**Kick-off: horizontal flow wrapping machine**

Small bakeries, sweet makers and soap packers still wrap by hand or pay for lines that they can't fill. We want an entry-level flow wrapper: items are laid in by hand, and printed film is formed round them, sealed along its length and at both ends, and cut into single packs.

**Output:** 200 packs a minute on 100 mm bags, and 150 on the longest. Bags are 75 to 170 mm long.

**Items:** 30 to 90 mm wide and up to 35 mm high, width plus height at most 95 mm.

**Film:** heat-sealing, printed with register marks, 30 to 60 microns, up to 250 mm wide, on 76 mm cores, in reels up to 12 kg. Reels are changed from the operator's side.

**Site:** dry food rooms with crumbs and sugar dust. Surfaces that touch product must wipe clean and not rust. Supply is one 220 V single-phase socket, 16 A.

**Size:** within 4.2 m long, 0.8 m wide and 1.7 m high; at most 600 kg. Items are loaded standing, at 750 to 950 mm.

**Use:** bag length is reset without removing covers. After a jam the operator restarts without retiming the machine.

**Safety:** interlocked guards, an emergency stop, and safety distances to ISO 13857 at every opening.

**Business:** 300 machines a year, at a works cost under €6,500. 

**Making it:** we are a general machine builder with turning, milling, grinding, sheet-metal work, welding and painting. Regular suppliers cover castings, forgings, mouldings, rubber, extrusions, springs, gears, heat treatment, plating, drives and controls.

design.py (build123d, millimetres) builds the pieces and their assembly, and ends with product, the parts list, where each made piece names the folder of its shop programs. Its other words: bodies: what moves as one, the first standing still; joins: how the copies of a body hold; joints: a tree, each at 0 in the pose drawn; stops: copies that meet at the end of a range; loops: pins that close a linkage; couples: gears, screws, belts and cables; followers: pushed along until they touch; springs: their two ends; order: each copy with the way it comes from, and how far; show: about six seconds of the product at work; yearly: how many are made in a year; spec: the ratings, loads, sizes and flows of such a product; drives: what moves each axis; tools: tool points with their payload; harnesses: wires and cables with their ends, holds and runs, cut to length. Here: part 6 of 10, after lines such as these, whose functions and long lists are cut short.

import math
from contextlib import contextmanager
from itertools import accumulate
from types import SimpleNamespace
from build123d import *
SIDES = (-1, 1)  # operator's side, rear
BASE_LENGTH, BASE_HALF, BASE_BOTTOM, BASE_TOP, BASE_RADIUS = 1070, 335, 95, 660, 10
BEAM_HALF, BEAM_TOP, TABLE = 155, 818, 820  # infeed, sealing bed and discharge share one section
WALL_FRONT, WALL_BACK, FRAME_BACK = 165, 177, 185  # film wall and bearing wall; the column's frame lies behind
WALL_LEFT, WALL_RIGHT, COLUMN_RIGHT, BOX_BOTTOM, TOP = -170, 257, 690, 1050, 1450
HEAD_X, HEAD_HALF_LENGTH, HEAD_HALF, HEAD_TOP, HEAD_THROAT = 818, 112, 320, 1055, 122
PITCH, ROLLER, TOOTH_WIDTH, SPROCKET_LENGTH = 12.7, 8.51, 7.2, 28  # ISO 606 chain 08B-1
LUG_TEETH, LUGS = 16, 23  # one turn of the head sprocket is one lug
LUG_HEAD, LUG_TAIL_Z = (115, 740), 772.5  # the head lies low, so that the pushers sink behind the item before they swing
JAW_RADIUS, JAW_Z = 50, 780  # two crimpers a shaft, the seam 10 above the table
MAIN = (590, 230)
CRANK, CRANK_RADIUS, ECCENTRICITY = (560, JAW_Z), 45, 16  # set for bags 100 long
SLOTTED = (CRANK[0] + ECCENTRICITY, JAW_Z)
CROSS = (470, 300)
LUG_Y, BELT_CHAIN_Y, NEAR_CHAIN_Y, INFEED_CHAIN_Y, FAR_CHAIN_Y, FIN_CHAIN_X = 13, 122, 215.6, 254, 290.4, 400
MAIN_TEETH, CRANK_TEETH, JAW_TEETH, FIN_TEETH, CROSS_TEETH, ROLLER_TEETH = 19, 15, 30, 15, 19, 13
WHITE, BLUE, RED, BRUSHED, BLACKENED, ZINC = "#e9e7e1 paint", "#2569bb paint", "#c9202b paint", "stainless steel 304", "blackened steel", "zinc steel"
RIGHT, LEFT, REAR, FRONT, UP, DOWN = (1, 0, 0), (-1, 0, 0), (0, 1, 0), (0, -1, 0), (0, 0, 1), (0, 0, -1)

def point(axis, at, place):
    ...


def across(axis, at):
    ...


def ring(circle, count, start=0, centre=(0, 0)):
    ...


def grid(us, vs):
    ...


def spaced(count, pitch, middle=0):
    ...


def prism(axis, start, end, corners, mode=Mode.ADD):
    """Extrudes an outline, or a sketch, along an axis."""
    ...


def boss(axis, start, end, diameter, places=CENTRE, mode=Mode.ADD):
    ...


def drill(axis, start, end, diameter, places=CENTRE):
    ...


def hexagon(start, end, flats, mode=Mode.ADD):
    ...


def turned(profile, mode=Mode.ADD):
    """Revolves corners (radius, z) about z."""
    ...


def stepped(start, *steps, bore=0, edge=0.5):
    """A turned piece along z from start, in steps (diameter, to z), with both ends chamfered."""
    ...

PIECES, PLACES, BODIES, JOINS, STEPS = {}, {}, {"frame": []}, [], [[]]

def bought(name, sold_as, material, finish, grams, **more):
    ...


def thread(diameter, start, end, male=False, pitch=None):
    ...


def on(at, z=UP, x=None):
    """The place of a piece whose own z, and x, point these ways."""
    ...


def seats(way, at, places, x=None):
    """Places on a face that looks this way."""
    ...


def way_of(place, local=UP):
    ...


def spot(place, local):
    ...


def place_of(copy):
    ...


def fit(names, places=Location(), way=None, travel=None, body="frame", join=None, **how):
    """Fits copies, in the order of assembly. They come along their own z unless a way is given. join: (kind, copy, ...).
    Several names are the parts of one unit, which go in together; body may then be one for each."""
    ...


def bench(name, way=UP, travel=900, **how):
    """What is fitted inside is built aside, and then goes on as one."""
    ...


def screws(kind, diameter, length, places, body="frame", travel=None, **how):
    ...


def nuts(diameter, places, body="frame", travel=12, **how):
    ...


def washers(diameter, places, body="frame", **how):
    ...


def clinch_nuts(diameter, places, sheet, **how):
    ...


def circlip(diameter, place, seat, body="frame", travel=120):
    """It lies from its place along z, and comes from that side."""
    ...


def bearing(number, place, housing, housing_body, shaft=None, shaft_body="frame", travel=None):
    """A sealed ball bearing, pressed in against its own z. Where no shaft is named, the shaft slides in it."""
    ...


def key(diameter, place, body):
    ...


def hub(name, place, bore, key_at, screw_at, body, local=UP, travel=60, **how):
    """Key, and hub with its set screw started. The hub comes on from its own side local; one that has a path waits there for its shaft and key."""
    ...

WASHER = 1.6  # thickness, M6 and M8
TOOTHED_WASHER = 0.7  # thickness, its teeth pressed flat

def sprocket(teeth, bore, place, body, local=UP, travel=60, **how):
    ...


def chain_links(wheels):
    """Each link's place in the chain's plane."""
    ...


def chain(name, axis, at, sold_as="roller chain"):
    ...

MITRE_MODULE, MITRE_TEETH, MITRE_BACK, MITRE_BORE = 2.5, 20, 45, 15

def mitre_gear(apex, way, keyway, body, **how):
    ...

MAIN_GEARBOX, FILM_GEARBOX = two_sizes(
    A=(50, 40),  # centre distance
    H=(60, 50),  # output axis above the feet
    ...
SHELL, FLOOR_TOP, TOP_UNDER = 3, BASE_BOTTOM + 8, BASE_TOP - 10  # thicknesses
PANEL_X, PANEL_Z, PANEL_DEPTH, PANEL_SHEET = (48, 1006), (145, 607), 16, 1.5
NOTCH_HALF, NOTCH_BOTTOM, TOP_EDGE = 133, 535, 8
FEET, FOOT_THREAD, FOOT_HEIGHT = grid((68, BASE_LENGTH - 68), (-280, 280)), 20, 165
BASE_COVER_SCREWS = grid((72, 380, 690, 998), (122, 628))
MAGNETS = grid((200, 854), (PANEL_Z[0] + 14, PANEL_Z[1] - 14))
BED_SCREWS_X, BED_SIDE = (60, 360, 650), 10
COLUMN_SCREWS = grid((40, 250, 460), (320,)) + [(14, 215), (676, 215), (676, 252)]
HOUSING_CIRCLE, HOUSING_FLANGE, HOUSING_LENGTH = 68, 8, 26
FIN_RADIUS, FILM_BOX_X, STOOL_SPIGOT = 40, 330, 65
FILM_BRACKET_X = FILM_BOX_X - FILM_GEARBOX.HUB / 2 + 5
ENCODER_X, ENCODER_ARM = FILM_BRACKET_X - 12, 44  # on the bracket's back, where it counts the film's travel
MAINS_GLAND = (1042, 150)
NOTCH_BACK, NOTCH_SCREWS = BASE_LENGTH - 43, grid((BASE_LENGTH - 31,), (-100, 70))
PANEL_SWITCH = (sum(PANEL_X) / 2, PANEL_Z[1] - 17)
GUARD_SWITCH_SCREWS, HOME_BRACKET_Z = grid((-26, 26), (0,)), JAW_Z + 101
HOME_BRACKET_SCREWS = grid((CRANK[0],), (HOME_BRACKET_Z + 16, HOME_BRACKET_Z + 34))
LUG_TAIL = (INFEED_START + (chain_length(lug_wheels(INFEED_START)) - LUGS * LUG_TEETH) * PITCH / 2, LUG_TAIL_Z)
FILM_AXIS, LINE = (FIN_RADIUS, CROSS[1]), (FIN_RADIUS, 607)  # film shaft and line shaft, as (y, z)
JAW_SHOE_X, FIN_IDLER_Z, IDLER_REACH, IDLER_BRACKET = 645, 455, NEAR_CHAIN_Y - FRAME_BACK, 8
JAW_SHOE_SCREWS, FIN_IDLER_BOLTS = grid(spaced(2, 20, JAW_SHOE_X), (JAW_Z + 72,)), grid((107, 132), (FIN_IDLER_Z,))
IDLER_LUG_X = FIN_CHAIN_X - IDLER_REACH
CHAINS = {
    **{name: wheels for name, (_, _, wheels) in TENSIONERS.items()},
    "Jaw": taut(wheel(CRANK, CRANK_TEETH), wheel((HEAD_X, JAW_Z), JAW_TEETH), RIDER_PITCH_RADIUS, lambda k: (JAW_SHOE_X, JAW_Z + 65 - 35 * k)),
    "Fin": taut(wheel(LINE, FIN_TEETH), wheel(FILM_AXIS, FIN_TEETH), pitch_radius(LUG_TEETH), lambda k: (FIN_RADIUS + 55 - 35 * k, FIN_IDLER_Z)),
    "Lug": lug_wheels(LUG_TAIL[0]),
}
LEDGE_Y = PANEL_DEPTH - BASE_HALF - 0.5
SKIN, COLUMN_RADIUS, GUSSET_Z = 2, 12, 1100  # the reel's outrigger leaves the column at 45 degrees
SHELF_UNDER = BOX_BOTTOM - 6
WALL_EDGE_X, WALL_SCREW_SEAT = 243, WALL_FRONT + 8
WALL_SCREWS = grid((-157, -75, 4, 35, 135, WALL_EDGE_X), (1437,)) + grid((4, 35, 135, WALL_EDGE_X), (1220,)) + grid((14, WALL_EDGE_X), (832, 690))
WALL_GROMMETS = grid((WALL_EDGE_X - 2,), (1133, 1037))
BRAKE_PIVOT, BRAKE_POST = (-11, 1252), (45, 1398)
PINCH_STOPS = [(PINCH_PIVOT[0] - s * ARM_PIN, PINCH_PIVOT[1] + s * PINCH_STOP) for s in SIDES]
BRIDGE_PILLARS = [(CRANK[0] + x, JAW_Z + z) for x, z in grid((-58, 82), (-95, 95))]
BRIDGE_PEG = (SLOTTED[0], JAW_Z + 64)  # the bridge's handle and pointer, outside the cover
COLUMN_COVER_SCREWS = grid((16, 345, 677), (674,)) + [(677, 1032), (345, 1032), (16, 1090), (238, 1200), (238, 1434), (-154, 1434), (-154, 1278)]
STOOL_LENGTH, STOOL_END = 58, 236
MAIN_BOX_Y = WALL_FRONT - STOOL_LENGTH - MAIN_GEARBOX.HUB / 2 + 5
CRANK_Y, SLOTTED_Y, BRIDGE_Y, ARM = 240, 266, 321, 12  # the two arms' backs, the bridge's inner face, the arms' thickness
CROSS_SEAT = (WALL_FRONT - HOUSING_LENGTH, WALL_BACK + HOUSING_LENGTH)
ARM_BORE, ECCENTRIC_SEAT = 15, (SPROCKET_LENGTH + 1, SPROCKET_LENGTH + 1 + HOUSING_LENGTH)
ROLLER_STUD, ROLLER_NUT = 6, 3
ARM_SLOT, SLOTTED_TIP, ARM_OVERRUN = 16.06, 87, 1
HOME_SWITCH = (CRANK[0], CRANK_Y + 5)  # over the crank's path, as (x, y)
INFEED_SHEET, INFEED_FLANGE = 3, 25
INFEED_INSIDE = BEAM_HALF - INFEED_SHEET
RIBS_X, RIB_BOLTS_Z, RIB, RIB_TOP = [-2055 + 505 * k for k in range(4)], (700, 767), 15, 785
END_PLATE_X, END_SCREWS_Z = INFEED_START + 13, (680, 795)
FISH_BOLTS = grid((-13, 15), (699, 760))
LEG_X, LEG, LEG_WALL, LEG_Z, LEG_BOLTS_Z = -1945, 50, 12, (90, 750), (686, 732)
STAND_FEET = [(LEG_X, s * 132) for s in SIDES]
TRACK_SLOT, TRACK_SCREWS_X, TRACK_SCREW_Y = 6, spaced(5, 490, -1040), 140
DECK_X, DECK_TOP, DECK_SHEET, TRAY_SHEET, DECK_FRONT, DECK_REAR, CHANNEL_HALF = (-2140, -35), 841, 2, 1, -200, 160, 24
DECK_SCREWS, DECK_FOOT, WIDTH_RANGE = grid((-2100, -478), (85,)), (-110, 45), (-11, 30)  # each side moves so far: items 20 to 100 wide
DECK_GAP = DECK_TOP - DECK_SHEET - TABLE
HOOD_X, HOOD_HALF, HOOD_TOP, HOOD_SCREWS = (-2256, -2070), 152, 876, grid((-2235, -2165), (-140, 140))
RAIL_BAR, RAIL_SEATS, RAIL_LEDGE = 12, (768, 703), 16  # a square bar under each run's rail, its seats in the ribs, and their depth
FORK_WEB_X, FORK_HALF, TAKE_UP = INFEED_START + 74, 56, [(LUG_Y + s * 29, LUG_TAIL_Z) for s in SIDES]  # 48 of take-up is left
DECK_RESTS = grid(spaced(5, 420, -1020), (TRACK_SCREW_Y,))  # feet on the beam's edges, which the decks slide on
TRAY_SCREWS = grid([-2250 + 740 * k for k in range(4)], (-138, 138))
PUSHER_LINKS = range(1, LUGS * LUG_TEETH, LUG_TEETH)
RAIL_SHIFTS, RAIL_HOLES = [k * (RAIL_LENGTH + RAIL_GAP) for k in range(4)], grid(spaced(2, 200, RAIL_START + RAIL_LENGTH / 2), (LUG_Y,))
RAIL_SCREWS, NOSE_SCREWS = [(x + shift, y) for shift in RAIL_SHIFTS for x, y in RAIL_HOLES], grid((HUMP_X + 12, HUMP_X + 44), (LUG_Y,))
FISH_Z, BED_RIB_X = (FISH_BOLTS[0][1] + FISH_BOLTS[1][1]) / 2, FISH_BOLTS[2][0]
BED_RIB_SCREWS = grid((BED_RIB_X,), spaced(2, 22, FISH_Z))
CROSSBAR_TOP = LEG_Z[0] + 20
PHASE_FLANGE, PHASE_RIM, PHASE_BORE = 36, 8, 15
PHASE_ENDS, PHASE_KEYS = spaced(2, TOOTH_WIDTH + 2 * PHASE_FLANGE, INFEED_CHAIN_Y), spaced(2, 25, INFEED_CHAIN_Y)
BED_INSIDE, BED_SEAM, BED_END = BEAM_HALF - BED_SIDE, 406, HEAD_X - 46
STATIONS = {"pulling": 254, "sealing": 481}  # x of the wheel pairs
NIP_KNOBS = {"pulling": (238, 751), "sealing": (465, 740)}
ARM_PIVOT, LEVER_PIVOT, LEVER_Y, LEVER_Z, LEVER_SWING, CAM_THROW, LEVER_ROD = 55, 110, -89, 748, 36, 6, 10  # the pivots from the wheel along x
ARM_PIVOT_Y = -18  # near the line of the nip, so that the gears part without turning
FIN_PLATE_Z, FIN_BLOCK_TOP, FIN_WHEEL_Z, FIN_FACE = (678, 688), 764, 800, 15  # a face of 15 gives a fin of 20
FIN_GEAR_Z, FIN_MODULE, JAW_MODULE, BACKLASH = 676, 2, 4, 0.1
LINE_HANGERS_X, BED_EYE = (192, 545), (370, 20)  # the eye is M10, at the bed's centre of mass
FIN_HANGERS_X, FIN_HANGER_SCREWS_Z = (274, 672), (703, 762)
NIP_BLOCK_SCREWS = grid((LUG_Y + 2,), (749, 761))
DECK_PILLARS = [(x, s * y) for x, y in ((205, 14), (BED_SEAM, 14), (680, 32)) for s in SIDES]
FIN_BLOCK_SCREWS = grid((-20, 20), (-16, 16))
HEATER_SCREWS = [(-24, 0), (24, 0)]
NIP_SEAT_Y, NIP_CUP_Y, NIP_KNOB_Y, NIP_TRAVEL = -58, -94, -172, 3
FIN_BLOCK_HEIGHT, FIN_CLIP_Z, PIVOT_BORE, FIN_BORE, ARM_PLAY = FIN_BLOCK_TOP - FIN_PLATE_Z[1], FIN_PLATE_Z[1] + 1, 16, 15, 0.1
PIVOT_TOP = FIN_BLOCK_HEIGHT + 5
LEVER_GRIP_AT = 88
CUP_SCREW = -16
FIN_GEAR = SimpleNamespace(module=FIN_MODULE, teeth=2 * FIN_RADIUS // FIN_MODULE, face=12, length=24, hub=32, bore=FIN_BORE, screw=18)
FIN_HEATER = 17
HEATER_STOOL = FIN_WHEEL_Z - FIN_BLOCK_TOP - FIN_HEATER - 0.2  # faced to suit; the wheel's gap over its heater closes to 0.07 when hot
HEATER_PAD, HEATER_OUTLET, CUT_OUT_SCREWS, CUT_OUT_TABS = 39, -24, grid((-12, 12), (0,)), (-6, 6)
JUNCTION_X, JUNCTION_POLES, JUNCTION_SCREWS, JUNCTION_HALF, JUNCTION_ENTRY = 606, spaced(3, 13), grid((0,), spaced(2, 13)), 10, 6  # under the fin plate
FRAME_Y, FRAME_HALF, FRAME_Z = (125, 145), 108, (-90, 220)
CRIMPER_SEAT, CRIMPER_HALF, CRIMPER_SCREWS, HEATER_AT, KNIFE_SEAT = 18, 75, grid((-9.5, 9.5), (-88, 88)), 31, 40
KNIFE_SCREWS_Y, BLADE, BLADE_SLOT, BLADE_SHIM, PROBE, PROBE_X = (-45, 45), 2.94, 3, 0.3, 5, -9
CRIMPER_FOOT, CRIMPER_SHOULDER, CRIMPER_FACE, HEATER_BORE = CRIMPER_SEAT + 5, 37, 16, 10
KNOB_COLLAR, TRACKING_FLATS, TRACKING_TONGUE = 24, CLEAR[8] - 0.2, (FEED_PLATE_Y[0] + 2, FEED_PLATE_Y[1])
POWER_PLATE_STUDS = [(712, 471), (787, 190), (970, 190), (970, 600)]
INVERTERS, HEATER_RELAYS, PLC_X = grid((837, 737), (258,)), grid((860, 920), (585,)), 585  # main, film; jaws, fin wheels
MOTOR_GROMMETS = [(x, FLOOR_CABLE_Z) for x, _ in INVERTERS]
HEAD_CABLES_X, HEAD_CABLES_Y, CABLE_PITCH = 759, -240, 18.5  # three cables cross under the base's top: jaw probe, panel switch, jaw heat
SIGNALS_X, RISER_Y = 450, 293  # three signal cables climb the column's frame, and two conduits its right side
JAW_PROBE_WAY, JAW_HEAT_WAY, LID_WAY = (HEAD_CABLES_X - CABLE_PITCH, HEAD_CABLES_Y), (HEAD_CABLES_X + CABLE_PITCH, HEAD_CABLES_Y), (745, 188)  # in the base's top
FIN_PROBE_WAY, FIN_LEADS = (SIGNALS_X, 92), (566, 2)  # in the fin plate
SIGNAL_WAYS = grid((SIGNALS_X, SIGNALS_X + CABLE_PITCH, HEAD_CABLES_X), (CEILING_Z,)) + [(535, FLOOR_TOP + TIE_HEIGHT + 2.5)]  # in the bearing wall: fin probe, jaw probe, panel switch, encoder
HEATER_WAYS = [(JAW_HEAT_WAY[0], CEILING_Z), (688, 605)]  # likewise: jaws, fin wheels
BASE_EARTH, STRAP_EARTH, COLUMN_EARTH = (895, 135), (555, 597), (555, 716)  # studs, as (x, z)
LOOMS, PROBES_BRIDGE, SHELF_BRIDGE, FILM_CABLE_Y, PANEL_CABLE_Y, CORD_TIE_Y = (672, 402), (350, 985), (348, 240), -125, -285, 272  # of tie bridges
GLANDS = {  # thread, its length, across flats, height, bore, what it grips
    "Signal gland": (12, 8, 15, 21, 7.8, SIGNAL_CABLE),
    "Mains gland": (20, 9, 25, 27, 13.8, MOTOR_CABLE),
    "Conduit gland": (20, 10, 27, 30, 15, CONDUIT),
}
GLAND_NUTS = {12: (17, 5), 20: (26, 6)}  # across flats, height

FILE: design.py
def make_gland(name):
    size, length, flats, height, bore, held = GLANDS[name]
    dome = 0.48 * flats
    with BuildPart() as gland:
        turned([(0, -length), (size / 2 - 0.7, -length), (size / 2, 0.7 - length), (size / 2, 0), (dome, 0), (dome, height, 0.1 * flats), (0, height)])
        hexagon(1, 5, flats)
        hexagon(7, 0.65 * height, flats)
        drill("Z", -length, 6, bore)
        drill("Z", 6, height, held)
    return gland.part


def make_gland_nut(size):
    flats, height = GLAND_NUTS[size]
    with BuildPart() as nut:
        hexagon(0, height, flats)
        drill("Z", 0, height, size)
    return nut.part


CLIP_REACH, CLIP_LEGS, CLIP_LINING, POST_CLIPS_Z = 11.5, 1.6, 2.3, (930, 785)
FIN_CLIP_SCREWS = {(655, FIN_LEADS[1] + CLIP_REACH): REAR, (HEATER_WAYS[1][0] - CLIP_REACH, 50): LEFT}  # under the fin plate, each with its side of the cable
for size in (5, 6):
    bought(f"Lined clip {size}", f"cable clamp DIN 3016 for cable {size}, band 12 wide, rubber-lined steel, M5", "steel", ZINC, 5)


def make_lined_clip(size):
    """Its screw is the origin, and the cable runs along y."""
    loop = [(-CLIP_REACH, size / 2 + CLIP_LINING)]
    with BuildPart() as clip:
        prism("Z", 0, CLIP_LEGS, [(-CLIP_REACH, -6), (6, -6, 5), (6, 6, 5), (-CLIP_REACH, 6)])
        boss("Y", -7, 7, size + 2 * CLIP_LINING - 0.2, loop)
        drill("Y", -7, 7, size, loop)
        drill("Z", 0, CLIP_LEGS, 5.3)
    return clip.part


STUD_LENGTH, STUD_FLANGE, RING_LUG = 20, 1, 1
bought("Weld stud", "weld stud M6 x 20, ISO 13918 PT, steel 4.8, copper plated", "mild steel", "copper", 4, threads=[thread(6, (0, 0, 2), (0, 0, STUD_LENGTH), male=True)])


def make_weld_stud():
    with BuildPart() as stud:
        boss("Z", 0, STUD_FLANGE, 7.5)
        stepped(0, (6, STUD_LENGTH))
    return stud.part


# ---------------------------------------------------------------- Fitting, in order
# Set screws, and the screws and nuts of all that turns, go in with medium thread locker; those of the crimpers with a grade for 230 C.
HALF_TURNS = [Rot(0, 0, 180), Location()]  # front, rear


def along_y(centre, y=0, x=UP):
    return on(point("Y", y, centre), REAR, x)


def facing(s):
    return REAR if s > 0 else FRONT


def weld(*others):
    return ("weld", *others)


def housing(place, shaft, body, pair=False):
    """A flanged housing with a bearing 6004 in its nose; an overhung shaft takes a pair. Gives the places of its screws."""
    with bench(f"housing {len(PLACES.get('Bearing housing', ())) + 1}", way_of(place), 40):
        copy = fit("Bearing housing", place)
        for seat in (Pos(0, 0, HOUSING_LENGTH - 12), on((0, 0, 12), DOWN))[: 1 + pair]:
            bearing(6004, place * seat, copy, "frame", shaft, body)
    return [place * Pos(x, y, HOUSING_FLANGE) for x, y in ring(HOUSING_CIRCLE, 3)]


def chain_idler(name, place, bolts, path):
    """An idler sprocket on its slotted bracket."""
    with bench(body := f"{name.lower()} idler", path=path):
        fit("Idler bracket", place)
        stud = fit("Idler stud", place)
        screws("Countersunk screw", 8, 20, place * Rot(180, 0, 0))
    for bolt in bolts:
        washers(8, bolt * Pos(0, 0, IDLER_BRACKET))
        screws("Bolt", 8, 20, bolt * Pos(0, 0, IDLER_BRACKET + WASHER), path=path)
    bearing(6002, place * Pos(0, 0, IDLER_REACH - 4.5), stud.replace("stud", "sprocket"), body, stud, travel=20)
    copy = fit("Idler sprocket", place * Pos(0, 0, IDLER_REACH), body=body, path=path)
    circlip(15, place * Pos(0, 0, IDLER_REACH + 4.5), stud, travel=10)
    return copy


def gear_motor(name, place, reach, worm_z, circle, body):
    """A motor on its worm gearbox."""
    motor = place * on((-reach, 0, worm_z), RIGHT, REAR)
    fit([f"{name} gearbox housing", f"{name} gearbox hollow shaft", f"{name} gearbox worm"], place, body=["frame", f"{body} shaft", f"{body} rotor"])
    fit([f"{name} motor housing", f"{name} motor cowl", f"{name} motor shaft"], motor, way_of(motor, DOWN), 60, ["frame", "frame", f"{body} rotor"])
    for x, y in ring(circle, 4, 45):
        screws("Bolt", 6, 16, motor * Pos(x, y, 10), path=[way_of(motor, (0, 0, 17)), way_of(motor, (2 * x, 0, 0))])
    return motor


def idler_on_axle(name, axle, centre, half, body, axle_body="frame"):
    roller = fit(name, along_y(centre), travel=2 * half + 80, body=body)
    for s in (1, -1):
        bearing(6001, on(point("Y", s * (half - 8), centre), facing(s)), roller, body, axle, axle_body, 80)


def guard_switch(place, name="Guard switch"):
    copy = fit(name, place)
    screws("Button screw", 4, 10, [place * Pos(x, y, 4) for x, y in GUARD_SWITCH_SCREWS])
    return copy


BRIDGES, PINS = {}, {}


def pins(tag, copy, names, places, out, by="ferrule", lead=()):
    """Names a copy's terminals, which lie at these places of its own frame. lead: the way that its wires take toward a duct."""
    place = place_of(copy)
    for name, local in zip(names.split(), places):
        PINS[f"{tag}.{name}"] = SimpleNamespace(tag=tag, name=name, on=copy, at=spot(place, local), out=way_of(place, out), by=by, lead=list(lead), after=None)


def wire_on_bench(tags):
    """These devices get their wires at this step."""
    for pin in PINS.values():
        if pin.tag in tags.split():
            pin.after = STEPS[-1][-1]["put"][0]


def tie_bridges(name, host, way, at, places, bar=RIGHT, **how):
    BRIDGES[name] = [fit("Tie bridge", place, join=weld(host), **how) for place in seats(way, at, places, bar)]


def grommets(name, host, way, at, places, **how):
    return fit(name, seats(way, at, places), join=("snap", host), **how)


def cable_clips(size, places):
    clips = fit(f"Lined clip {size}", places, travel=30)
    screws("Button screw", 5, 8, [place * Pos(0, 0, CLIP_LEGS) for place in places])
    return clips


def earth_stud(name, host, place, body="frame", **how):
    """Its wire leaves along its own x."""
    pins(name, fit("Weld stud", place, body=body, join=weld(host), **how), "PE", [(0, 0, STUD_FLANGE)], RIGHT, "ring M6")


def earth_nut(name, body="frame", then=()):
    seat = place_of(PINS[f"{name}.PE"].on) * Pos(0, 0, STUD_FLANGE + RING_LUG)
    fit("Toothed washer", seat, travel=5, body=body, path=[way_of(seat, (0, 0, STUD_LENGTH)), *then])
    nuts(6, seat * Pos(0, 0, TOOTHED_WASHER), body, path=[way_of(seat, (0, 0, STUD_LENGTH)), *then])


# Base
fit("Base floor")
fit("Foot boss", seats(UP, FLOOR_TOP, FEET), join=weld("Base floor-1"))
for name, places, bar in (("main motor", [(INVERTERS[0][0], 40)], RIGHT), ("film motor", grid(spaced(4, 120, 480), (FILM_CABLE_Y,)), REAR), ("film motor turn", grid((INVERTERS[1][0],), (-48, 62)), RIGHT), ("encoder", grid(spaced(2, 130, 400), (10,)), REAR), ("encoder floor", [(SIGNAL_WAYS[3][0], 70)], RIGHT)):
    tie_bridges(name, "Base floor-1", UP, FLOOR_TOP, places, bar)
fit("Bearing wall", join=weld("Base floor-1"))
fit("Bay partition", join=weld("Base floor-1", "Bearing wall-1"))
fit("Film drive bracket", way=FRONT, join=weld("Bearing wall-1"))
fit("Idler lug", way=FRONT, join=weld("Bearing wall-1"))
for name, places, bar in (("encoder wall", grid((SIGNAL_WAYS[3][0] - CABLE_PITCH,), (225, 365)), RIGHT), ("encoder step", [(484, 420)], UP), ("signals", grid((SIGNALS_X,), (475, 592)), RIGHT), ("field", grid((LID_WAY[0] - CABLE_PITCH, JAW_HEAT_WAY[0]), (535,)), RIGHT), ("looms", [LOOMS], RIGHT), ("cord", [(992, MAINS_GLAND[1])], UP)):
    tie_bridges(name, "Bearing wall-1", REAR, WALL_BACK, places, bar, travel=40)
fit("Weld stud", seats(REAR, WALL_BACK, POWER_PLATE_STUDS), join=weld("Bearing wall-1"))
earth_stud("base", "Bearing wall-1", along_y(BASE_EARTH, WALL_BACK))
earth_stud("strap", "Bearing wall-1", along_y(STRAP_EARTH, WALL_BACK))
fit("Base shell", travel=700, join=weld("Base floor-1", "Bearing wall-1"))
tie_bridges("cord side", "Base shell-1", LEFT, BASE_LENGTH - SHELL, [(CORD_TIE_Y, MAINS_GLAND[1])], UP, path=[(-10, 0, 0), (0, 0, 600)])
with bench("base back", REAR, 400):
    clinch_nuts(5, seats(FRONT, BASE_HALF - SHELL, BASE_COVER_SCREWS), fit("Base back", join=weld("Base shell-1", "Base floor-1")))
fit("Notch liner", join=weld("Base shell-1"))
fit("Panel ledge", Pos(sum(PANEL_X) / 2, 0, PANEL_Z[0]), join=weld("Base shell-1"), path=[(0, 5, 0), (0, 0, 600)])
with bench("upper ledge", path=[(0, 5, 0), (0, 0, 600)]):
    ledge = fit("Panel ledge", Pos(sum(PANEL_X) / 2, 0, PANEL_Z[1]) * Rot(0, 180, 0), join=weld("Base shell-1"))
    clinch_nuts(4, seats(REAR, LEDGE_Y + 2, [(PANEL_SWITCH[0] + x, PANEL_SWITCH[1]) for x, _ in GUARD_SWITCH_SCREWS]), ledge)
with bench("base top"):
    fit("Base top", join=weld("Base shell-1", "Bearing wall-1", "Base back-1"))
    for name, places, bar in (("head", grid((HEAD_CABLES_X,), (-130, -20, 90)), RIGHT), ("panel", [(640, PANEL_CABLE_Y)], REAR), ("panel turn", [(690, PANEL_CABLE_Y + 50)], RIGHT), ("jaw probe", grid((620, 530), (WALL_FRONT - 26,)), REAR)):
        tie_bridges(name, "Base top-1", DOWN, TOP_UNDER, places, bar)
fit("Levelling foot", seats(UP, 0, FEET), DOWN, 80)
for x, y in FEET:
    nuts(FOOT_THREAD, on((x, y, FLOOR_TOP + 25)), path=[(0, 0, 80), (math.copysign(60, BASE_LENGTH / 2 - x), 0, 0), (0, y, 0)])
with bench("notch guard", path=[(-50, 0, 0), (0, 0, 300)]):
    clinch_nuts(4, seats(DOWN, NOTCH_BOTTOM - SHELL - PANEL_SHEET, NOTCH_SCREWS), fit("Notch guard"))
screws("Button screw", 4, 10, seats(UP, NOTCH_BOTTOM, NOTCH_SCREWS))
grommets("Motor grommet", "Bearing wall-1", FRONT, WALL_FRONT, MOTOR_GROMMETS, path=[(0, -30, 0), (0, 0, 100), (0, -600, 0)])
WALL_SIGNAL_GRIPS = [grommets("Grommet", "Bearing wall-1", FRONT, WALL_FRONT, [(x, z)], path=[(0, -30, 0), (0, 0, 500 - z), (0, -600, 0)]) for x, z in SIGNAL_WAYS]
WALL_HEAT_GRIPS = grommets("Silicone grommet", "Bearing wall-1", FRONT, WALL_FRONT, HEATER_WAYS, path=[(0, -30, 0), (0, 0, -100), (0, -600, 0)])
JAW_PROBE_GRIP, LID_GRIP = grommets("Short grommet", "Base top-1", UP, BASE_TOP, [JAW_PROBE_WAY, LID_WAY])
JAW_HEAT_GRIP = grommets("Short silicone grommet", "Base top-1", UP, BASE_TOP, [JAW_HEAT_WAY])
for k, magnet in enumerate(MAGNETS):
    fit("Panel magnet", on(point("Y", LEDGE_Y, magnet), FRONT), join=("glue", f"Panel ledge-{k % 2 + 1}"))

# Main drive
with bench("main drive", path=[(0, -170, 0), (0, 0, 40), (0, -600, 0)]):
    MAIN_ROTOR = gear_motor("Main", Pos(MAIN[0], MAIN_BOX_Y, MAIN[1] - MAIN_GEARBOX.H) * Rot(0, 0, 180), MAIN_GEARBOX.G, MAIN_GEARBOX.H + MAIN_GEARBOX.A, MAIN_GEARBOX.MB, "main")
    with bench("main shaft", REAR, 300):
        fit("Main shaft", along_y(MAIN), body="main shaft")
        key(25, along_y(MAIN, MAIN_BOX_Y), "main shaft")
    fit("Gearbox stool", along_y(MAIN, WALL_FRONT))
    bearing(6205, along_y(MAIN, STOOL_END - 15), "Gearbox stool-1", "frame", "Main shaft-1", "main shaft", 110)
    circlip(25, along_y(MAIN, STOOL_END), "Main shaft-1", "main shaft")
    circlip(52, along_y(MAIN, STOOL_END), "Gearbox stool-1")
screws("Bolt", 8, 80, seats(REAR, WALL_BACK, ring(MAIN_GEARBOX.PCD, 4, 45, MAIN)))
MAIN_TO_INFEED, MAIN_TO_ECCENTRIC = [hub("Overload clutch", along_y(MAIN, y), 25, 10, 24, "main shaft", travel=90) for y in (INFEED_CHAIN_Y, FAR_CHAIN_Y)]

# Film drive
FILM_APEX = point("X", CROSS[0], FILM_AXIS)
for place in (on(point("Y", WALL_FRONT, CROSS), FRONT, DOWN), along_y(CROSS, WALL_BACK)):
    screws("Button screw", 6, 16, housing(place, "Cross shaft-1", "cross shaft"))
fit("Cross shaft", along_y(CROSS), body="cross shaft")
for s, y in zip(SIDES, CROSS_SEAT):
    circlip(20, on(point("Y", y, CROSS), facing(s)), "Cross shaft-1", "cross shaft", 90)
CROSS_TO_FEED = sprocket(CROSS_TEETH, 20, along_y(CROSS, NEAR_CHAIN_Y), "cross shaft")
CROSS_TO_BELT = sprocket(CROSS_TEETH, 20, on(point("Y", BELT_CHAIN_Y, CROSS), FRONT), "cross shaft", travel=80)
CROSS_MITRE = mitre_gear(FILM_APEX, REAR, UP, "cross shaft")
with bench("film drive", path=[(8, 0, 0), (0, -600, 0)]):
    FILM_ROTOR = gear_motor("Film", Pos(FILM_BOX_X, FIN_RADIUS, CROSS[1] - FILM_GEARBOX.H) * Rot(0, 0, 90), FILM_GEARBOX.G, FILM_GEARBOX.H + FILM_GEARBOX.A, FILM_GEARBOX.MB, "film")
screws("Cap screw", 6, 20, seats(LEFT, FILM_BRACKET_X - 12, ring(FILM_GEARBOX.PCD, 4, 45, FILM_AXIS)))
FILM_MITRE = mitre_gear(FILM_APEX, LEFT, UP, "film shaft", path=[(-25, 0, 0), (0, -600, 0)])
FILM_TO_FIN = sprocket(FIN_TEETH, 15, on(point("X", FIN_CHAIN_X, FILM_AXIS), RIGHT), "film shaft", path=[(0, 0, -80), (0, -600, 0)])
fit("Film spacer", on(point("X", 0, FILM_AXIS), RIGHT), body="film shaft", path=[(0, 0, -80), (0, -600, 0)])
with bench("film shaft", path=[(-180, 0, 0), (0, 0, -100), (0, -600, 0)]):
    fit("Film shaft", on(point("X", 0, FILM_AXIS), RIGHT), body="film shaft")
    for diameter, x in ((18, FILM_BOX_X), (15, FIN_CHAIN_X + 10), (15, CROSS[0] - 34)):
        key(diameter, on(point("X", x, FILM_AXIS), RIGHT), "film shaft")
ENCODER_PLACE = on(point("X", ENCODER_X, FILM_AXIS), LEFT, REAR)
with bench("encoder", path=[(-60, 0, 0), (0, -600, 0)]):
    fit(["Encoder case", "Encoder hub"], ENCODER_PLACE, body=["frame", "film shaft"])
    screws("Set screw", 4, 6, ENCODER_PLACE * on((11, 0, 42), RIGHT), "film shaft")
screws("Bolt", 8, 20, ENCODER_PLACE * Pos(ENCODER_ARM, 0, 9), path=[(-70, 0, 0), (0, -600, 0)])
FIN_IDLER = chain_idler("Fin", on(point("X", IDLER_LUG_X, CHAINS["Fin"][1][:2]), RIGHT, REAR), seats(RIGHT, IDLER_LUG_X, FIN_IDLER_BOLTS), [(90, 0, 0), (0, 0, 60), (0, -600, 0)])


# Sealing bed with the fin sealer
def fin_heater(kind, place, body):
    """With its cut-out; the fixed one has the probe too."""
    pad = place * on((HEATER_PAD, 0, FIN_HEATER / 2), RIGHT, REAR)
    with bench(f"{kind} heater", UP, 60):
        pins(f"{kind}_heater", fit("Fin heater", place, body=body), "1 2 PE", [(HEATER_PAD, y, FIN_HEATER / 2) for y in spaced(3, 2, HEATER_OUTLET)], RIGHT, "lead")
        pins(f"{kind}_cutout", fit("Thermal cut-out", pad, travel=30, body=body), "1 2", [(x, 0, 15) for x in CUT_OUT_TABS], UP, "spade 6.3")
        screws("Cap screw", 3, 6, [pad * Pos(x, y, 0.8) for x, y in CUT_OUT_SCREWS], body)
        if kind == "fixed":
            fit("Fin thermocouple", place * on((0, HEATER_PAD, FIN_HEATER / 2), REAR), travel=12)


FIN = {}
with bench("sealing bed"):
    fit("Fin plate")
    FIN_LEAD_GRIP = grommets("Short silicone grommet", "Fin plate-1", UP, FIN_PLATE_Z[1], [FIN_LEADS])
    FIN_PROBE_GRIP = grommets("Short grommet", "Fin plate-1", UP, FIN_PLATE_Z[1], [FIN_PROBE_WAY])
    for name, x in STATIONS.items():
        floor, FIN[name] = FIN_PLATE_Z[1], {}
        for s, piece, carrier_body, kind in ((1, "Fin block", "frame", "Fixed"), (-1, "Swing arm", f"{name} arm", "Swing")):
            with bench(f"{name} {piece.lower()}", UP, 100):
                arm = fit(piece, Pos(x, s * FIN_RADIUS, floor), body=carrier_body)
                for seat in (on((x, s * FIN_RADIUS, FIN_BLOCK_TOP - 9)), on((x, s * FIN_RADIUS, floor + 10), DOWN)):
                    bearing(6002, seat, arm, carrier_body, f"{kind} fin shaft-{len(FIN)}", f"{name} {kind.lower()} wheel")
        screws("Cap screw", 6, 60, seats(UP, floor + 51, [(x + u, FIN_RADIUS + v) for u, v in FIN_BLOCK_SCREWS]))
        cam_place = Pos(x + LEVER_PIVOT, LEVER_Y, floor) * Rot(0, 0, -LEVER_SWING)
        FIN[name].update(arm=arm, cam=fit("Nip cam", cam_place, body=f"{name} lever"), lever_place=cam_place * on((0, 0, LEVER_Z - floor), FRONT))
        pivots = [(x + ARM_PIVOT, ARM_PIVOT_Y), (x + LEVER_PIVOT, LEVER_Y)]
        fit("Pivot pin", seats(UP, floor, pivots))
        fit("Grease nipple", seats(UP, floor + PIVOT_TOP, pivots))
        screws("Bolt", 8, 20, seats(DOWN, FIN_PLATE_Z[0], pivots))
        for s, carrier_body, kind in ((1, "frame", "Fixed"), (-1, f"{name} arm", "Swing")):
            centre, body = (x, s * FIN_RADIUS), f"{name} {kind.lower()} wheel"
            if name == "sealing":
                fit("Heater stool", on((*centre, FIN_BLOCK_TOP)), body=carrier_body)
                fin_heater(kind.lower(), on((*centre, FIN_BLOCK_TOP + HEATER_STOOL)), carrier_body)
                screws("Button screw", 4, 35, seats(UP, FIN_BLOCK_TOP + HEATER_STOOL + 9, [(x + u, centre[1] + v) for u, v in HEATER_SCREWS]), carrier_body)
            with bench(body, UP, 250):
                shaft = fit(f"{kind} fin shaft", on((*centre, 0)), body=body)
                FIN[name][kind + " wheel"] = hub("Fin wheel", on((*centre, FIN_WHEEL_Z)), 15, 0, -8, body)
            circlip(15, on((*centre, FIN_CLIP_Z), DOWN), shaft, body)
            FIN[name][kind + " gear"] = hub("Fin gear", on((*centre, FIN_GEAR_Z), DOWN), FIN_GEAR.bore, FIN_GEAR.length / 2, FIN_GEAR.screw, body)
        FIN[name]["mitre"] = mitre_gear((x, *LINE), UP, RIGHT, f"{name} fixed wheel")
    with bench("line shaft", DOWN, 150):
        fit("Line shaft", on((0, *LINE), RIGHT), body="line shaft")
        LINE_SPROCKET = sprocket(FIN_TEETH, 15, on((FIN_CHAIN_X, *LINE), RIGHT), "line shaft", travel=200)
        for (name, x), side in zip(STATIONS.items(), (UP, DOWN)):
            FIN[name]["line mitre"] = hub("Mitre gear", on((x, *LINE), LEFT), MITRE_BORE, 34, 38, "line shaft", side, 150)
        for k, (x, way) in enumerate(zip(LINE_HANGERS_X, (LEFT, RIGHT))):
            place = on((x, *LINE), way)
            bearing(6001, place * Pos(0, 0, -8), f"Line hanger-{k + 1}", "frame", "Line shaft-1", "line shaft")
            fit("Line hanger", place)
    screws("Cap screw", 6, 25, seats(UP, FIN_PLATE_Z[1], grid(LINE_HANGERS_X, [LINE[0] + s * 18 for s in SIDES])))
    FIN_CLIPS = cable_clips(6, [on((*screw, FIN_PLATE_Z[0]), DOWN, side) for screw, side in FIN_CLIP_SCREWS.items()])
    junction = fit("Junction block", place := on((JUNCTION_X, FIN_LEADS[1], FIN_PLATE_Z[0]), DOWN), travel=30)
    screws("Cap screw", 3, 16, [place * Pos(x, y, 10) for x, y in JUNCTION_SCREWS])
    for s, tag in zip(SIDES, ("junction", "junction_feed")):
        pins(tag, junction, "L N PE", [(s * JUNCTION_HALF, y, JUNCTION_ENTRY) for y in JUNCTION_POLES], (s, 0, 0))
    fit("Fin hanger", [Pos(x, s * BED_INSIDE, FIN_PLATE_Z[1]) * Rot(0, 0, 90 + 90 * s) for x, s in grid(FIN_HANGERS_X, SIDES)])
    screws("Cap screw", 6, 20, seats(DOWN, FIN_PLATE_Z[0], grid(FIN_HANGERS_X, [s * (BED_INSIDE - 22) for s in SIDES])))
    fit("Deck pillar", seats(UP, FIN_PLATE_Z[1], DECK_PILLARS), travel=200)
    fit("Lug shaft", along_y(LUG_HEAD), body="lug shaft")
    LUG_SPROCKET = sprocket(LUG_TEETH, 25, along_y(LUG_HEAD, LUG_Y), "lug shaft", travel=300)
    for name, knob in NIP_KNOBS.items():
        FIN[name]["spring"] = fit("Nip spring", on(point("Y", NIP_SEAT_Y, knob), FRONT), body=f"{name} arm")
        FIN[name]["cup"] = fit("Spring cup", along_y(knob, NIP_CUP_Y), FRONT, body=f"{name} knob")
    for s, name in zip(SIDES, ("Bed side front", "Bed side rear")):
        with bench(name.lower(), facing(s), 300):
            fit(name)
            screws("Bolt", 6, 16 if s > 0 else 12, housing(on(point("Y", s * BED_INSIDE, LUG_HEAD), facing(-s)), "Lug shaft-1", "lug shaft"))
        screws("Button screw", 8, 20, seats(facing(s), s * BEAM_HALF, grid(FIN_HANGERS_X, FIN_HANGER_SCREWS_Z)))
    with bench("bed rib", LEFT, 150):
        fit("Bed rib")
        fit("Nip block", way=RIGHT)
        screws("Bolt", 5, 25, seats(LEFT, BED_RIB_X - RIB / 2, NIP_BLOCK_SCREWS))
        for s in SIDES:
            fit("Fishplate", on((0, s * BEAM_HALF, FISH_Z), facing(-s), (0, 0, -s)), facing(s), 60)
            screws("Countersunk screw", 8, 20, seats(facing(s), s * BED_INSIDE, BED_RIB_SCREWS))
    for s in SIDES:
        screws("Button screw", 8, 20, seats(facing(s), s * BEAM_HALF, FISH_BOLTS[2:]))
    for name, knob in NIP_KNOBS.items():
        FIN[name]["lever"] = fit("Nip lever", FIN[name]["lever_place"], body=f"{name} lever")
        fit("Lever grip", FIN[name]["lever_place"] * Pos(0, 0, LEVER_GRIP_AT), body=f"{name} lever")
        with bench(f"{name} knob", FRONT, 100):
            FIN[name]["knob"] = fit(f"{name.title()} knob", on(point("Y", NIP_KNOB_Y, knob), FRONT), body=f"{name} knob")
            FIN[name]["sleeve"] = fit("Knob sleeve", along_y(knob, NIP_KNOB_Y), body=f"{name} knob")
        screws("Set screw", 4, 6, on((knob[0], NIP_CUP_Y + CUP_SCREW, knob[1] + 11)), f"{name} knob")
screws("Cap screw", 6, 20, seats(DOWN, TOP_UNDER, grid(BED_SCREWS_X, [s * (BEAM_HALF - BED_SIDE / 2) for s in SIDES])), path=[(0, 0, -110), (0, -600, 0)])

# Column
with bench("column", REAR, 400):
    fit("Column foot")
    fit("Column frame", way=FRONT, join=weld("Column foot-1"))
    fit("Brake post", along_y(BRAKE_POST), join=weld("Column frame-1"))
    tie_bridges("frame", "Column frame-1", REAR, FRAME_BACK, grid((SIGNALS_X,), spaced(3, 110, 835)))
    tie_bridges("probes", "Column frame-1", REAR, FRAME_BACK, [PROBES_BRIDGE], UP)
    earth_stud("column", "Column frame-1", along_y(COLUMN_EARTH, FRAME_BACK, DOWN))
    fit("Column hood", way=REAR, join=weld("Column frame-1"))
    fit("Column front", way=FRONT, join=weld("Column frame-1"))
    tie_bridges("riser", "Column front-1", LEFT, COLUMN_RIGHT - SKIN, grid((RISER_Y,), (720, 878)), REAR, path=[(-10, 0, 0), (0, 100, 0)])
    with bench("column back", REAR, 400):
        clinch_nuts(5, seats(FRONT, BASE_HALF - SKIN, COLUMN_COVER_SCREWS), fit("Column back", join=weld("Column hood-1", "Column front-1")))
    with bench("column shelf"):
        tie_bridges("shelf", fit("Column shelf", join=weld("Column frame-1", "Column back-1")), DOWN, SHELF_UNDER, [SHELF_BRIDGE], REAR)
    fit("Chain duct", way=RIGHT, join=weld("Column front-1"))
    with bench("film wall", FRONT, 400):
        PINCH_STOP_PINS = fit("Arm pin", seats(REAR, WALL_FRONT, PINCH_STOPS), join=("press", fit("Film wall")))
    screws("Cap screw", 8, 12, seats(FRONT, WALL_SCREW_SEAT, WALL_SCREWS))
    FILM_WALL_GRIPS = grommets("Grommet", "Film wall-1", FRONT, WALL_FRONT, WALL_GROMMETS)
for x, y in COLUMN_SCREWS:
    screws("Bolt", 8, 16, on((x, y, BASE_TOP + 6)), path=[(0, 0, 40), (30 if x < WALL_RIGHT else -30, 0, 0), (0, 200, 0)])
for name in ("strap", "column"):
    earth_nut(name)

# Eccentric
CRANK_PLACE, SLOTTED_PLACE = on(point("Y", CRANK_Y, CRANK), FRONT, LEFT), along_y(SLOTTED, SLOTTED_Y, LEFT)
with bench("crank unit", REAR, 300):
    CRANK_BOLTS = housing(along_y(CRANK, FRAME_BACK), "Eccentric shaft-1", "crank", pair=True)
    with bench("crank", REAR, 100):
        fit("Crank arm", CRANK_PLACE, body="crank")
        fit("Eccentric shaft", CRANK_PLACE, body="crank", join=("press", "Crank arm-1"))
        fit("Arm pin", CRANK_PLACE * on((0, -15, -ARM / 2), REAR), body="crank", join=("press", "Crank arm-1"))
        CRANK_TO_JAW = sprocket(CRANK_TEETH, 25, along_y(CRANK, NEAR_CHAIN_Y, LEFT), "crank", DOWN)
        fit("Crank roller", along_y((CRANK[0] - CRANK_RADIUS, CRANK[1]), CRANK_Y + ARM), body="crank")
        nuts(ROLLER_STUD, CRANK_PLACE * Pos(CRANK_RADIUS, 0, -ROLLER_NUT), "crank", 100)
    circlip(20, CRANK_PLACE * Pos(0, 0, ECCENTRIC_SEAT[1]), "Eccentric shaft-1", "crank")
for place in CRANK_BOLTS:
    screws("Bolt", 6, 14, place, path=[(0, 14.5, 0), (place.position.X - CRANK[0], 0, place.position.Z - CRANK[1]), (0, 300, 0)])
fit("Jaw chain tensioner", path=[(0, 100, 0), (-40, 0, 0), (0, 300, 0)])
screws("Button screw", 6, 50, seats(REAR, FRAME_BACK + 42, JAW_SHOE_SCREWS))

with bench("home switch", REAR, 300):
    fit("Home bracket")
    fit("Home switch", on((*HOME_SWITCH, JAW_Z + CRANK_RADIUS + 20)))
    fit("Home switch nut", [on((*HOME_SWITCH, HOME_BRACKET_Z + 3)), on((*HOME_SWITCH, HOME_BRACKET_Z), DOWN)])
screws("Bolt", 6, 14, seats(REAR, FRAME_BACK + 3, HOME_BRACKET_SCREWS), path=[(0, 20, 0), (0, 0, 30), (0, 200, 0)])
fit("Bridge pillar", seats(REAR, FRAME_BACK, BRIDGE_PILLARS))
with bench("eccentric bridge", path=[(-14, 0, 0), (0, 300, 0)]):
    fit("Eccentric bridge")
    screws("Bolt", 6, 16, housing(on(point("Y", BRIDGE_Y, SLOTTED), FRONT), "Eccentric shaft-2", "slotted arm", pair=True))
    with bench("slotted arm", FRONT, 100):
        fit("Slotted arm", SLOTTED_PLACE, body="slotted arm")
        fit("Eccentric shaft", SLOTTED_PLACE, body="slotted arm", join=("press", "Slotted arm-1"))
        fit("Arm pin", SLOTTED_PLACE * on((0, -15, -ARM / 2), REAR), body="slotted arm", join=("press", "Slotted arm-1"))
        ECCENTRIC_SPROCKET = sprocket(MAIN_TEETH, 25, on(point("Y", FAR_CHAIN_Y, SLOTTED), FRONT, LEFT), "slotted arm", DOWN)
        fit("Grease nipple", SLOTTED_PLACE * on((SLOTTED_TIP, 0, -ARM / 2), RIGHT), body="slotted arm")
    circlip(20, SLOTTED_PLACE * Pos(0, 0, ECCENTRIC_SEAT[1]), "Eccentric shaft-2", "slotted arm")
screws("Bolt", 8, 20, seats(REAR, BRIDGE_Y + 8, BRIDGE_PILLARS))

fit("Deck spacer", along_y(BRIDGE_PEG, BRIDGE_Y + 8))
screws("Bolt", 5, 25, along_y(BRIDGE_PEG, BRIDGE_Y + 8 + DECK_GAP))

# Timing clamp of the pushers
for s, y in zip(SIDES, PHASE_KEYS):
    key(PHASE_BORE, along_y(LUG_HEAD, y), "lug shaft")
    fit("Phase flange", on(point("Y", INFEED_CHAIN_Y + s * TOOTH_WIDTH / 2, LUG_HEAD), facing(s)), REAR, 150, "lug shaft")
    if s < 0:
        INFEED_SPROCKET = fit("Phase sprocket", along_y(LUG_HEAD, INFEED_CHAIN_Y), travel=150, body="lug shaft")
fit("Knob collar", along_y(LUG_HEAD, PHASE_ENDS[1]), body="lug shaft")
screws("Cap screw", 8, 35, along_y(LUG_HEAD, PHASE_ENDS[1] + KNOB_COLLAR), "lug shaft")


# Infeed
def beam_side(side, s):
    """With the clinch nuts of the track plate and the crumb tray."""
    copy = fit(f"Infeed side {side}")
    clinch_nuts(5, seats(DOWN, BEAM_TOP - INFEED_SHEET, grid(TRACK_SCREWS_X, (s * TRACK_SCREW_Y,))), copy, path=[(0, 0, -5), (0, -s * 100, 0)])
    clinch_nuts(5, seats(UP, BASE_TOP + INFEED_SHEET, [p for p in TRAY_SCREWS if p[1] * s > 0]), copy, path=[(0, 0, 5), (0, -s * 100, 0)])


with bench("infeed", LEFT, 300):
    beam_side("rear", 1)
    fit("Infeed rib", [Pos(x, 0, 0) for x in RIBS_X], FRONT)
    fit("Tail plate", Pos(END_PLATE_X, 0, 0), FRONT)
    with bench("infeed side front", FRONT, 400):
        beam_side("front", -1)
    for s in SIDES:
        screws("Bolt", 8, 20, seats(facing(s), s * BEAM_HALF, grid(RIBS_X, RIB_BOLTS_Z)))
        screws("Button screw", 6, 16, seats(facing(s), s * BEAM_HALF, grid((END_PLATE_X,), END_SCREWS_Z)))
    for name, z, path in zip(("upper", "lower"), RAIL_SEATS, ([(0, 0, 200)], [(0, -25, 0), (0, 0, -200)])):
        with bench(f"{name} rail", path=path):
            for piece in ("Rail bar", "Rail nose"):
                fit(piece, Pos(0, 0, z + RAIL_BAR))
            for shift in reversed(RAIL_SHIFTS):
                fit("Chain rail", Pos(shift, 0, z + RAIL_BAR))
            screws("Bolt", 5, 25, seats(DOWN, z, RAIL_SCREWS + NOSE_SCREWS))
        screws("Bolt", 5, 25, seats(DOWN, z - RAIL_LEDGE, grid(RIBS_X, (LUG_Y,))), path=[(0, 0, -27), (0, -25, 0), (0, 0, -200)])
    with bench("stand", DOWN, 200):
        fit("Stand crossbar")
        for s, turn in zip(SIDES, HALF_TURNS):
            fit("Stand leg", Pos(LEG_X, 0, 0) * turn, facing(s), join=weld("Stand crossbar-1"))
        fit("Levelling foot", seats(UP, 0, STAND_FEET), DOWN, 100)
        nuts(FOOT_THREAD, seats(UP, CROSSBAR_TOP, STAND_FEET, REAR), travel=70)
    for s in SIDES:
        screws("Bolt", 8, 25, seats(facing(s), s * (BEAM_HALF + LEG_WALL), grid((LEG_X,), LEG_BOLTS_Z)))
        nuts(8, seats(facing(-s), s * INFEED_INSIDE, grid((LEG_X,), LEG_BOLTS_Z)), path=[(0, -s * 40, 0), (0, 0, 200)])
    with bench("take-up", UP, 200):
        fit("Tail axle", along_y(LUG_TAIL, LUG_Y))
        bearing(6002, on(point("Y", LUG_Y + 4.5, LUG_TAIL), FRONT), "Idler sprocket-2", "tail sprocket", "Tail axle-1", travel=60)
        fit("Idler sprocket", along_y(LUG_TAIL, LUG_Y), FRONT, 60, "tail sprocket")
        circlip(15, on(point("Y", LUG_Y - 4.5, LUG_TAIL), FRONT), "Tail axle-1")
        fit("Tail fork", way=LEFT)
        for s in SIDES:
            screws("Bolt", 8, 16, seats(facing(s), LUG_Y + s * (FORK_HALF + 5), [LUG_TAIL]))
    screws("Bolt", 8, 80, seats(LEFT, END_PLATE_X - RIB / 2, TAKE_UP))
    nuts(8, seats(RIGHT, FORK_WEB_X, TAKE_UP), path=[(15, 0, 0), (0, 0, 200)])
for s in SIDES:
    screws("Button screw", 8, 20, seats(facing(s), s * BEAM_HALF, FISH_BOLTS[:2]))
chain("Lug", "Y", LUG_Y, "roller chain with grooved extended pins on each 16th link")
LUG_LINKS = chain_links(CHAINS["Lug"])
PUSHERS = [Location(across("Y", 0)) * LUG_LINKS[k] for k in PUSHER_LINKS]
for s, way_out in zip(SIDES, ([(-60, 0, 0), (0, 0, -200)], [(0, 0, 200)])):
    fit("Pusher", [place for place in PUSHERS if s * way_of(place, REAR)[2] > 0], path=[(0, -10, 0), *way_out], join=("snap", "Lug chain-1"))


def deck_half(name, s, nuts_at):
    """A plate of the table, turned over for the operator's side, with its clinch nuts."""
    clinch_nuts(5, seats(DOWN, BEAM_TOP, [(x, s * y) for x, y in nuts_at]), fit(name, Pos(0, 0, TABLE - 1) * Rot(90 - 90 * s, 0, 0)))


for s, side in zip(SIDES, ("front", "rear")):
    with bench(f"{side} track"):
        deck_half("Track plate", s, DECK_SCREWS)
screws("Button screw", 5, 8, seats(UP, TABLE, grid(TRACK_SCREWS_X, (-TRACK_SCREW_Y, TRACK_SCREW_Y))))
DECK_POSTS = [(x, s * y) for x, y in DECK_SCREWS for s in SIDES]
fit("Deck spacer", seats(UP, TABLE, DECK_POSTS))
DECK_FEET = [(DECK_FOOT[0], s * DECK_FOOT[1]) for s in SIDES]
fit("Deck foot", seats(UP, TABLE, DECK_FEET), travel=100)
for s in SIDES:
    fit("Deck foot", seats(UP, TABLE, rests := [(x, s * y) for x, y in DECK_RESTS]), travel=100)
    screws("Button screw", 5, 12, seats(DOWN, BEAM_TOP - INFEED_SHEET, rests), path=[(0, 0, -20), (0, -s * 30, 0), (0, 0, -200)])
fit("Deck front", travel=100)
fit("Deck rear", travel=100)
screws("Button screw", 5, 12, seats(UP, DECK_TOP, DECK_FEET))
screws("Bolt", 5, 25, seats(UP, DECK_TOP, DECK_POSTS))
with bench("tail hood"):
    fit("Tail hood")
    clinch_nuts(5, seats(UP, TABLE + PANEL_SHEET, HOOD_SCREWS), "Tail hood-1", path=[(0, 0, 5), (250, 0, 0)])
    fit("Tail hood end", way=LEFT, join=weld("Tail hood-1"))
    fit("Tail hood mouth", way=RIGHT, join=weld("Tail hood-1"))
for s in SIDES:
    screws("Button screw", 5, 12, seats(DOWN, BEAM_TOP - INFEED_SHEET, [p for p in HOOD_SCREWS if p[1] * s > 0]), path=[(0, 0, -20), (0, -s * 30, 0), (0, 0, -200)])
fit("Crumb tray", path=[(0, 0, -10), (-2400, 0, 0)])
screws("Button screw", 5, 8, seats(DOWN, BASE_TOP - TRAY_SHEET, TRAY_SCREWS))

# End sealer
HEAD = Pos(HEAD_X, 0, JAW_Z)
JAWS, JAW_LEADS = {"lower": (HEAD_X, JAW_Z), "upper": (HEAD_X, JAW_Z + 2 * JAW_RADIUS)}, []


def jaw(name, blade):
    body = f"{name} jaw"
    fit(f"{name.title()} jaw shaft", along_y(JAWS[name]), body=body)

    def cartridge(piece, x, reach):
        copy = fit(piece, place * on((x, 0, HEATER_AT), FRONT), body=body)
        pins(tag := copy.replace(" ", "_"), copy, "1 2", [(0, y, CRIMPER_HALF + reach) for y in spaced(2, 2)], UP, "lead")
        JAW_LEADS.append((name, piece, tag, place, x))

    for k, turn in enumerate((90, -90), 1):
        place = Pos(point("Y", 0, JAWS[name])) * Rot(0, turn, 0)
        fit(f"{name.title()} crimper", place, body=body)
        fit("Blade shim", place, body=body)
        fit(blade, place * on(((BLADE - BLADE_SLOT) / 2, 0, KNIFE_SEAT + BLADE_SHIM), RIGHT, REAR), way_of(place), body=body)
        screws("Set screw", 4, 6, [place * on((BLADE - BLADE_SLOT / 2 + 6, y, KNIFE_SEAT + 3.5), RIGHT) for y in KNIFE_SCREWS_Y], body)
        cartridge("Crimper heater", 0, 5)
        screws("Set screw", 4, 6, place * on((10.98, 6 - CRIMPER_HALF, HEATER_AT), RIGHT), body)
        screws("Cap screw", 5, 16, [place * Pos(x, y, CRIMPER_FOOT) for x, y in CRIMPER_SCREWS], body)
        if k == 1 or name == "upper":
            cartridge("Thermal fuse" if k == 1 else "Jaw thermocouple", PROBE_X, 6)
            screws("Set screw", 4, 6, place * on((PROBE_X - (PROBE - 0.04) / 2 - 6, 14 - CRIMPER_HALF, HEATER_AT), LEFT), body)


def jaw_bearing(name, s, seat, seat_body):
    shaft, body = f"{name.title()} jaw shaft-1", f"{name} jaw"
    bearing(6205, on(point("Y", s * (FRAME_Y[1] - 15), JAWS[name]), facing(s)), seat, seat_body, shaft if s > 0 else None, body, 130)
    circlip(25, on(point("Y", s * FRAME_Y[1], JAWS[name]), facing(s)), shaft, body)
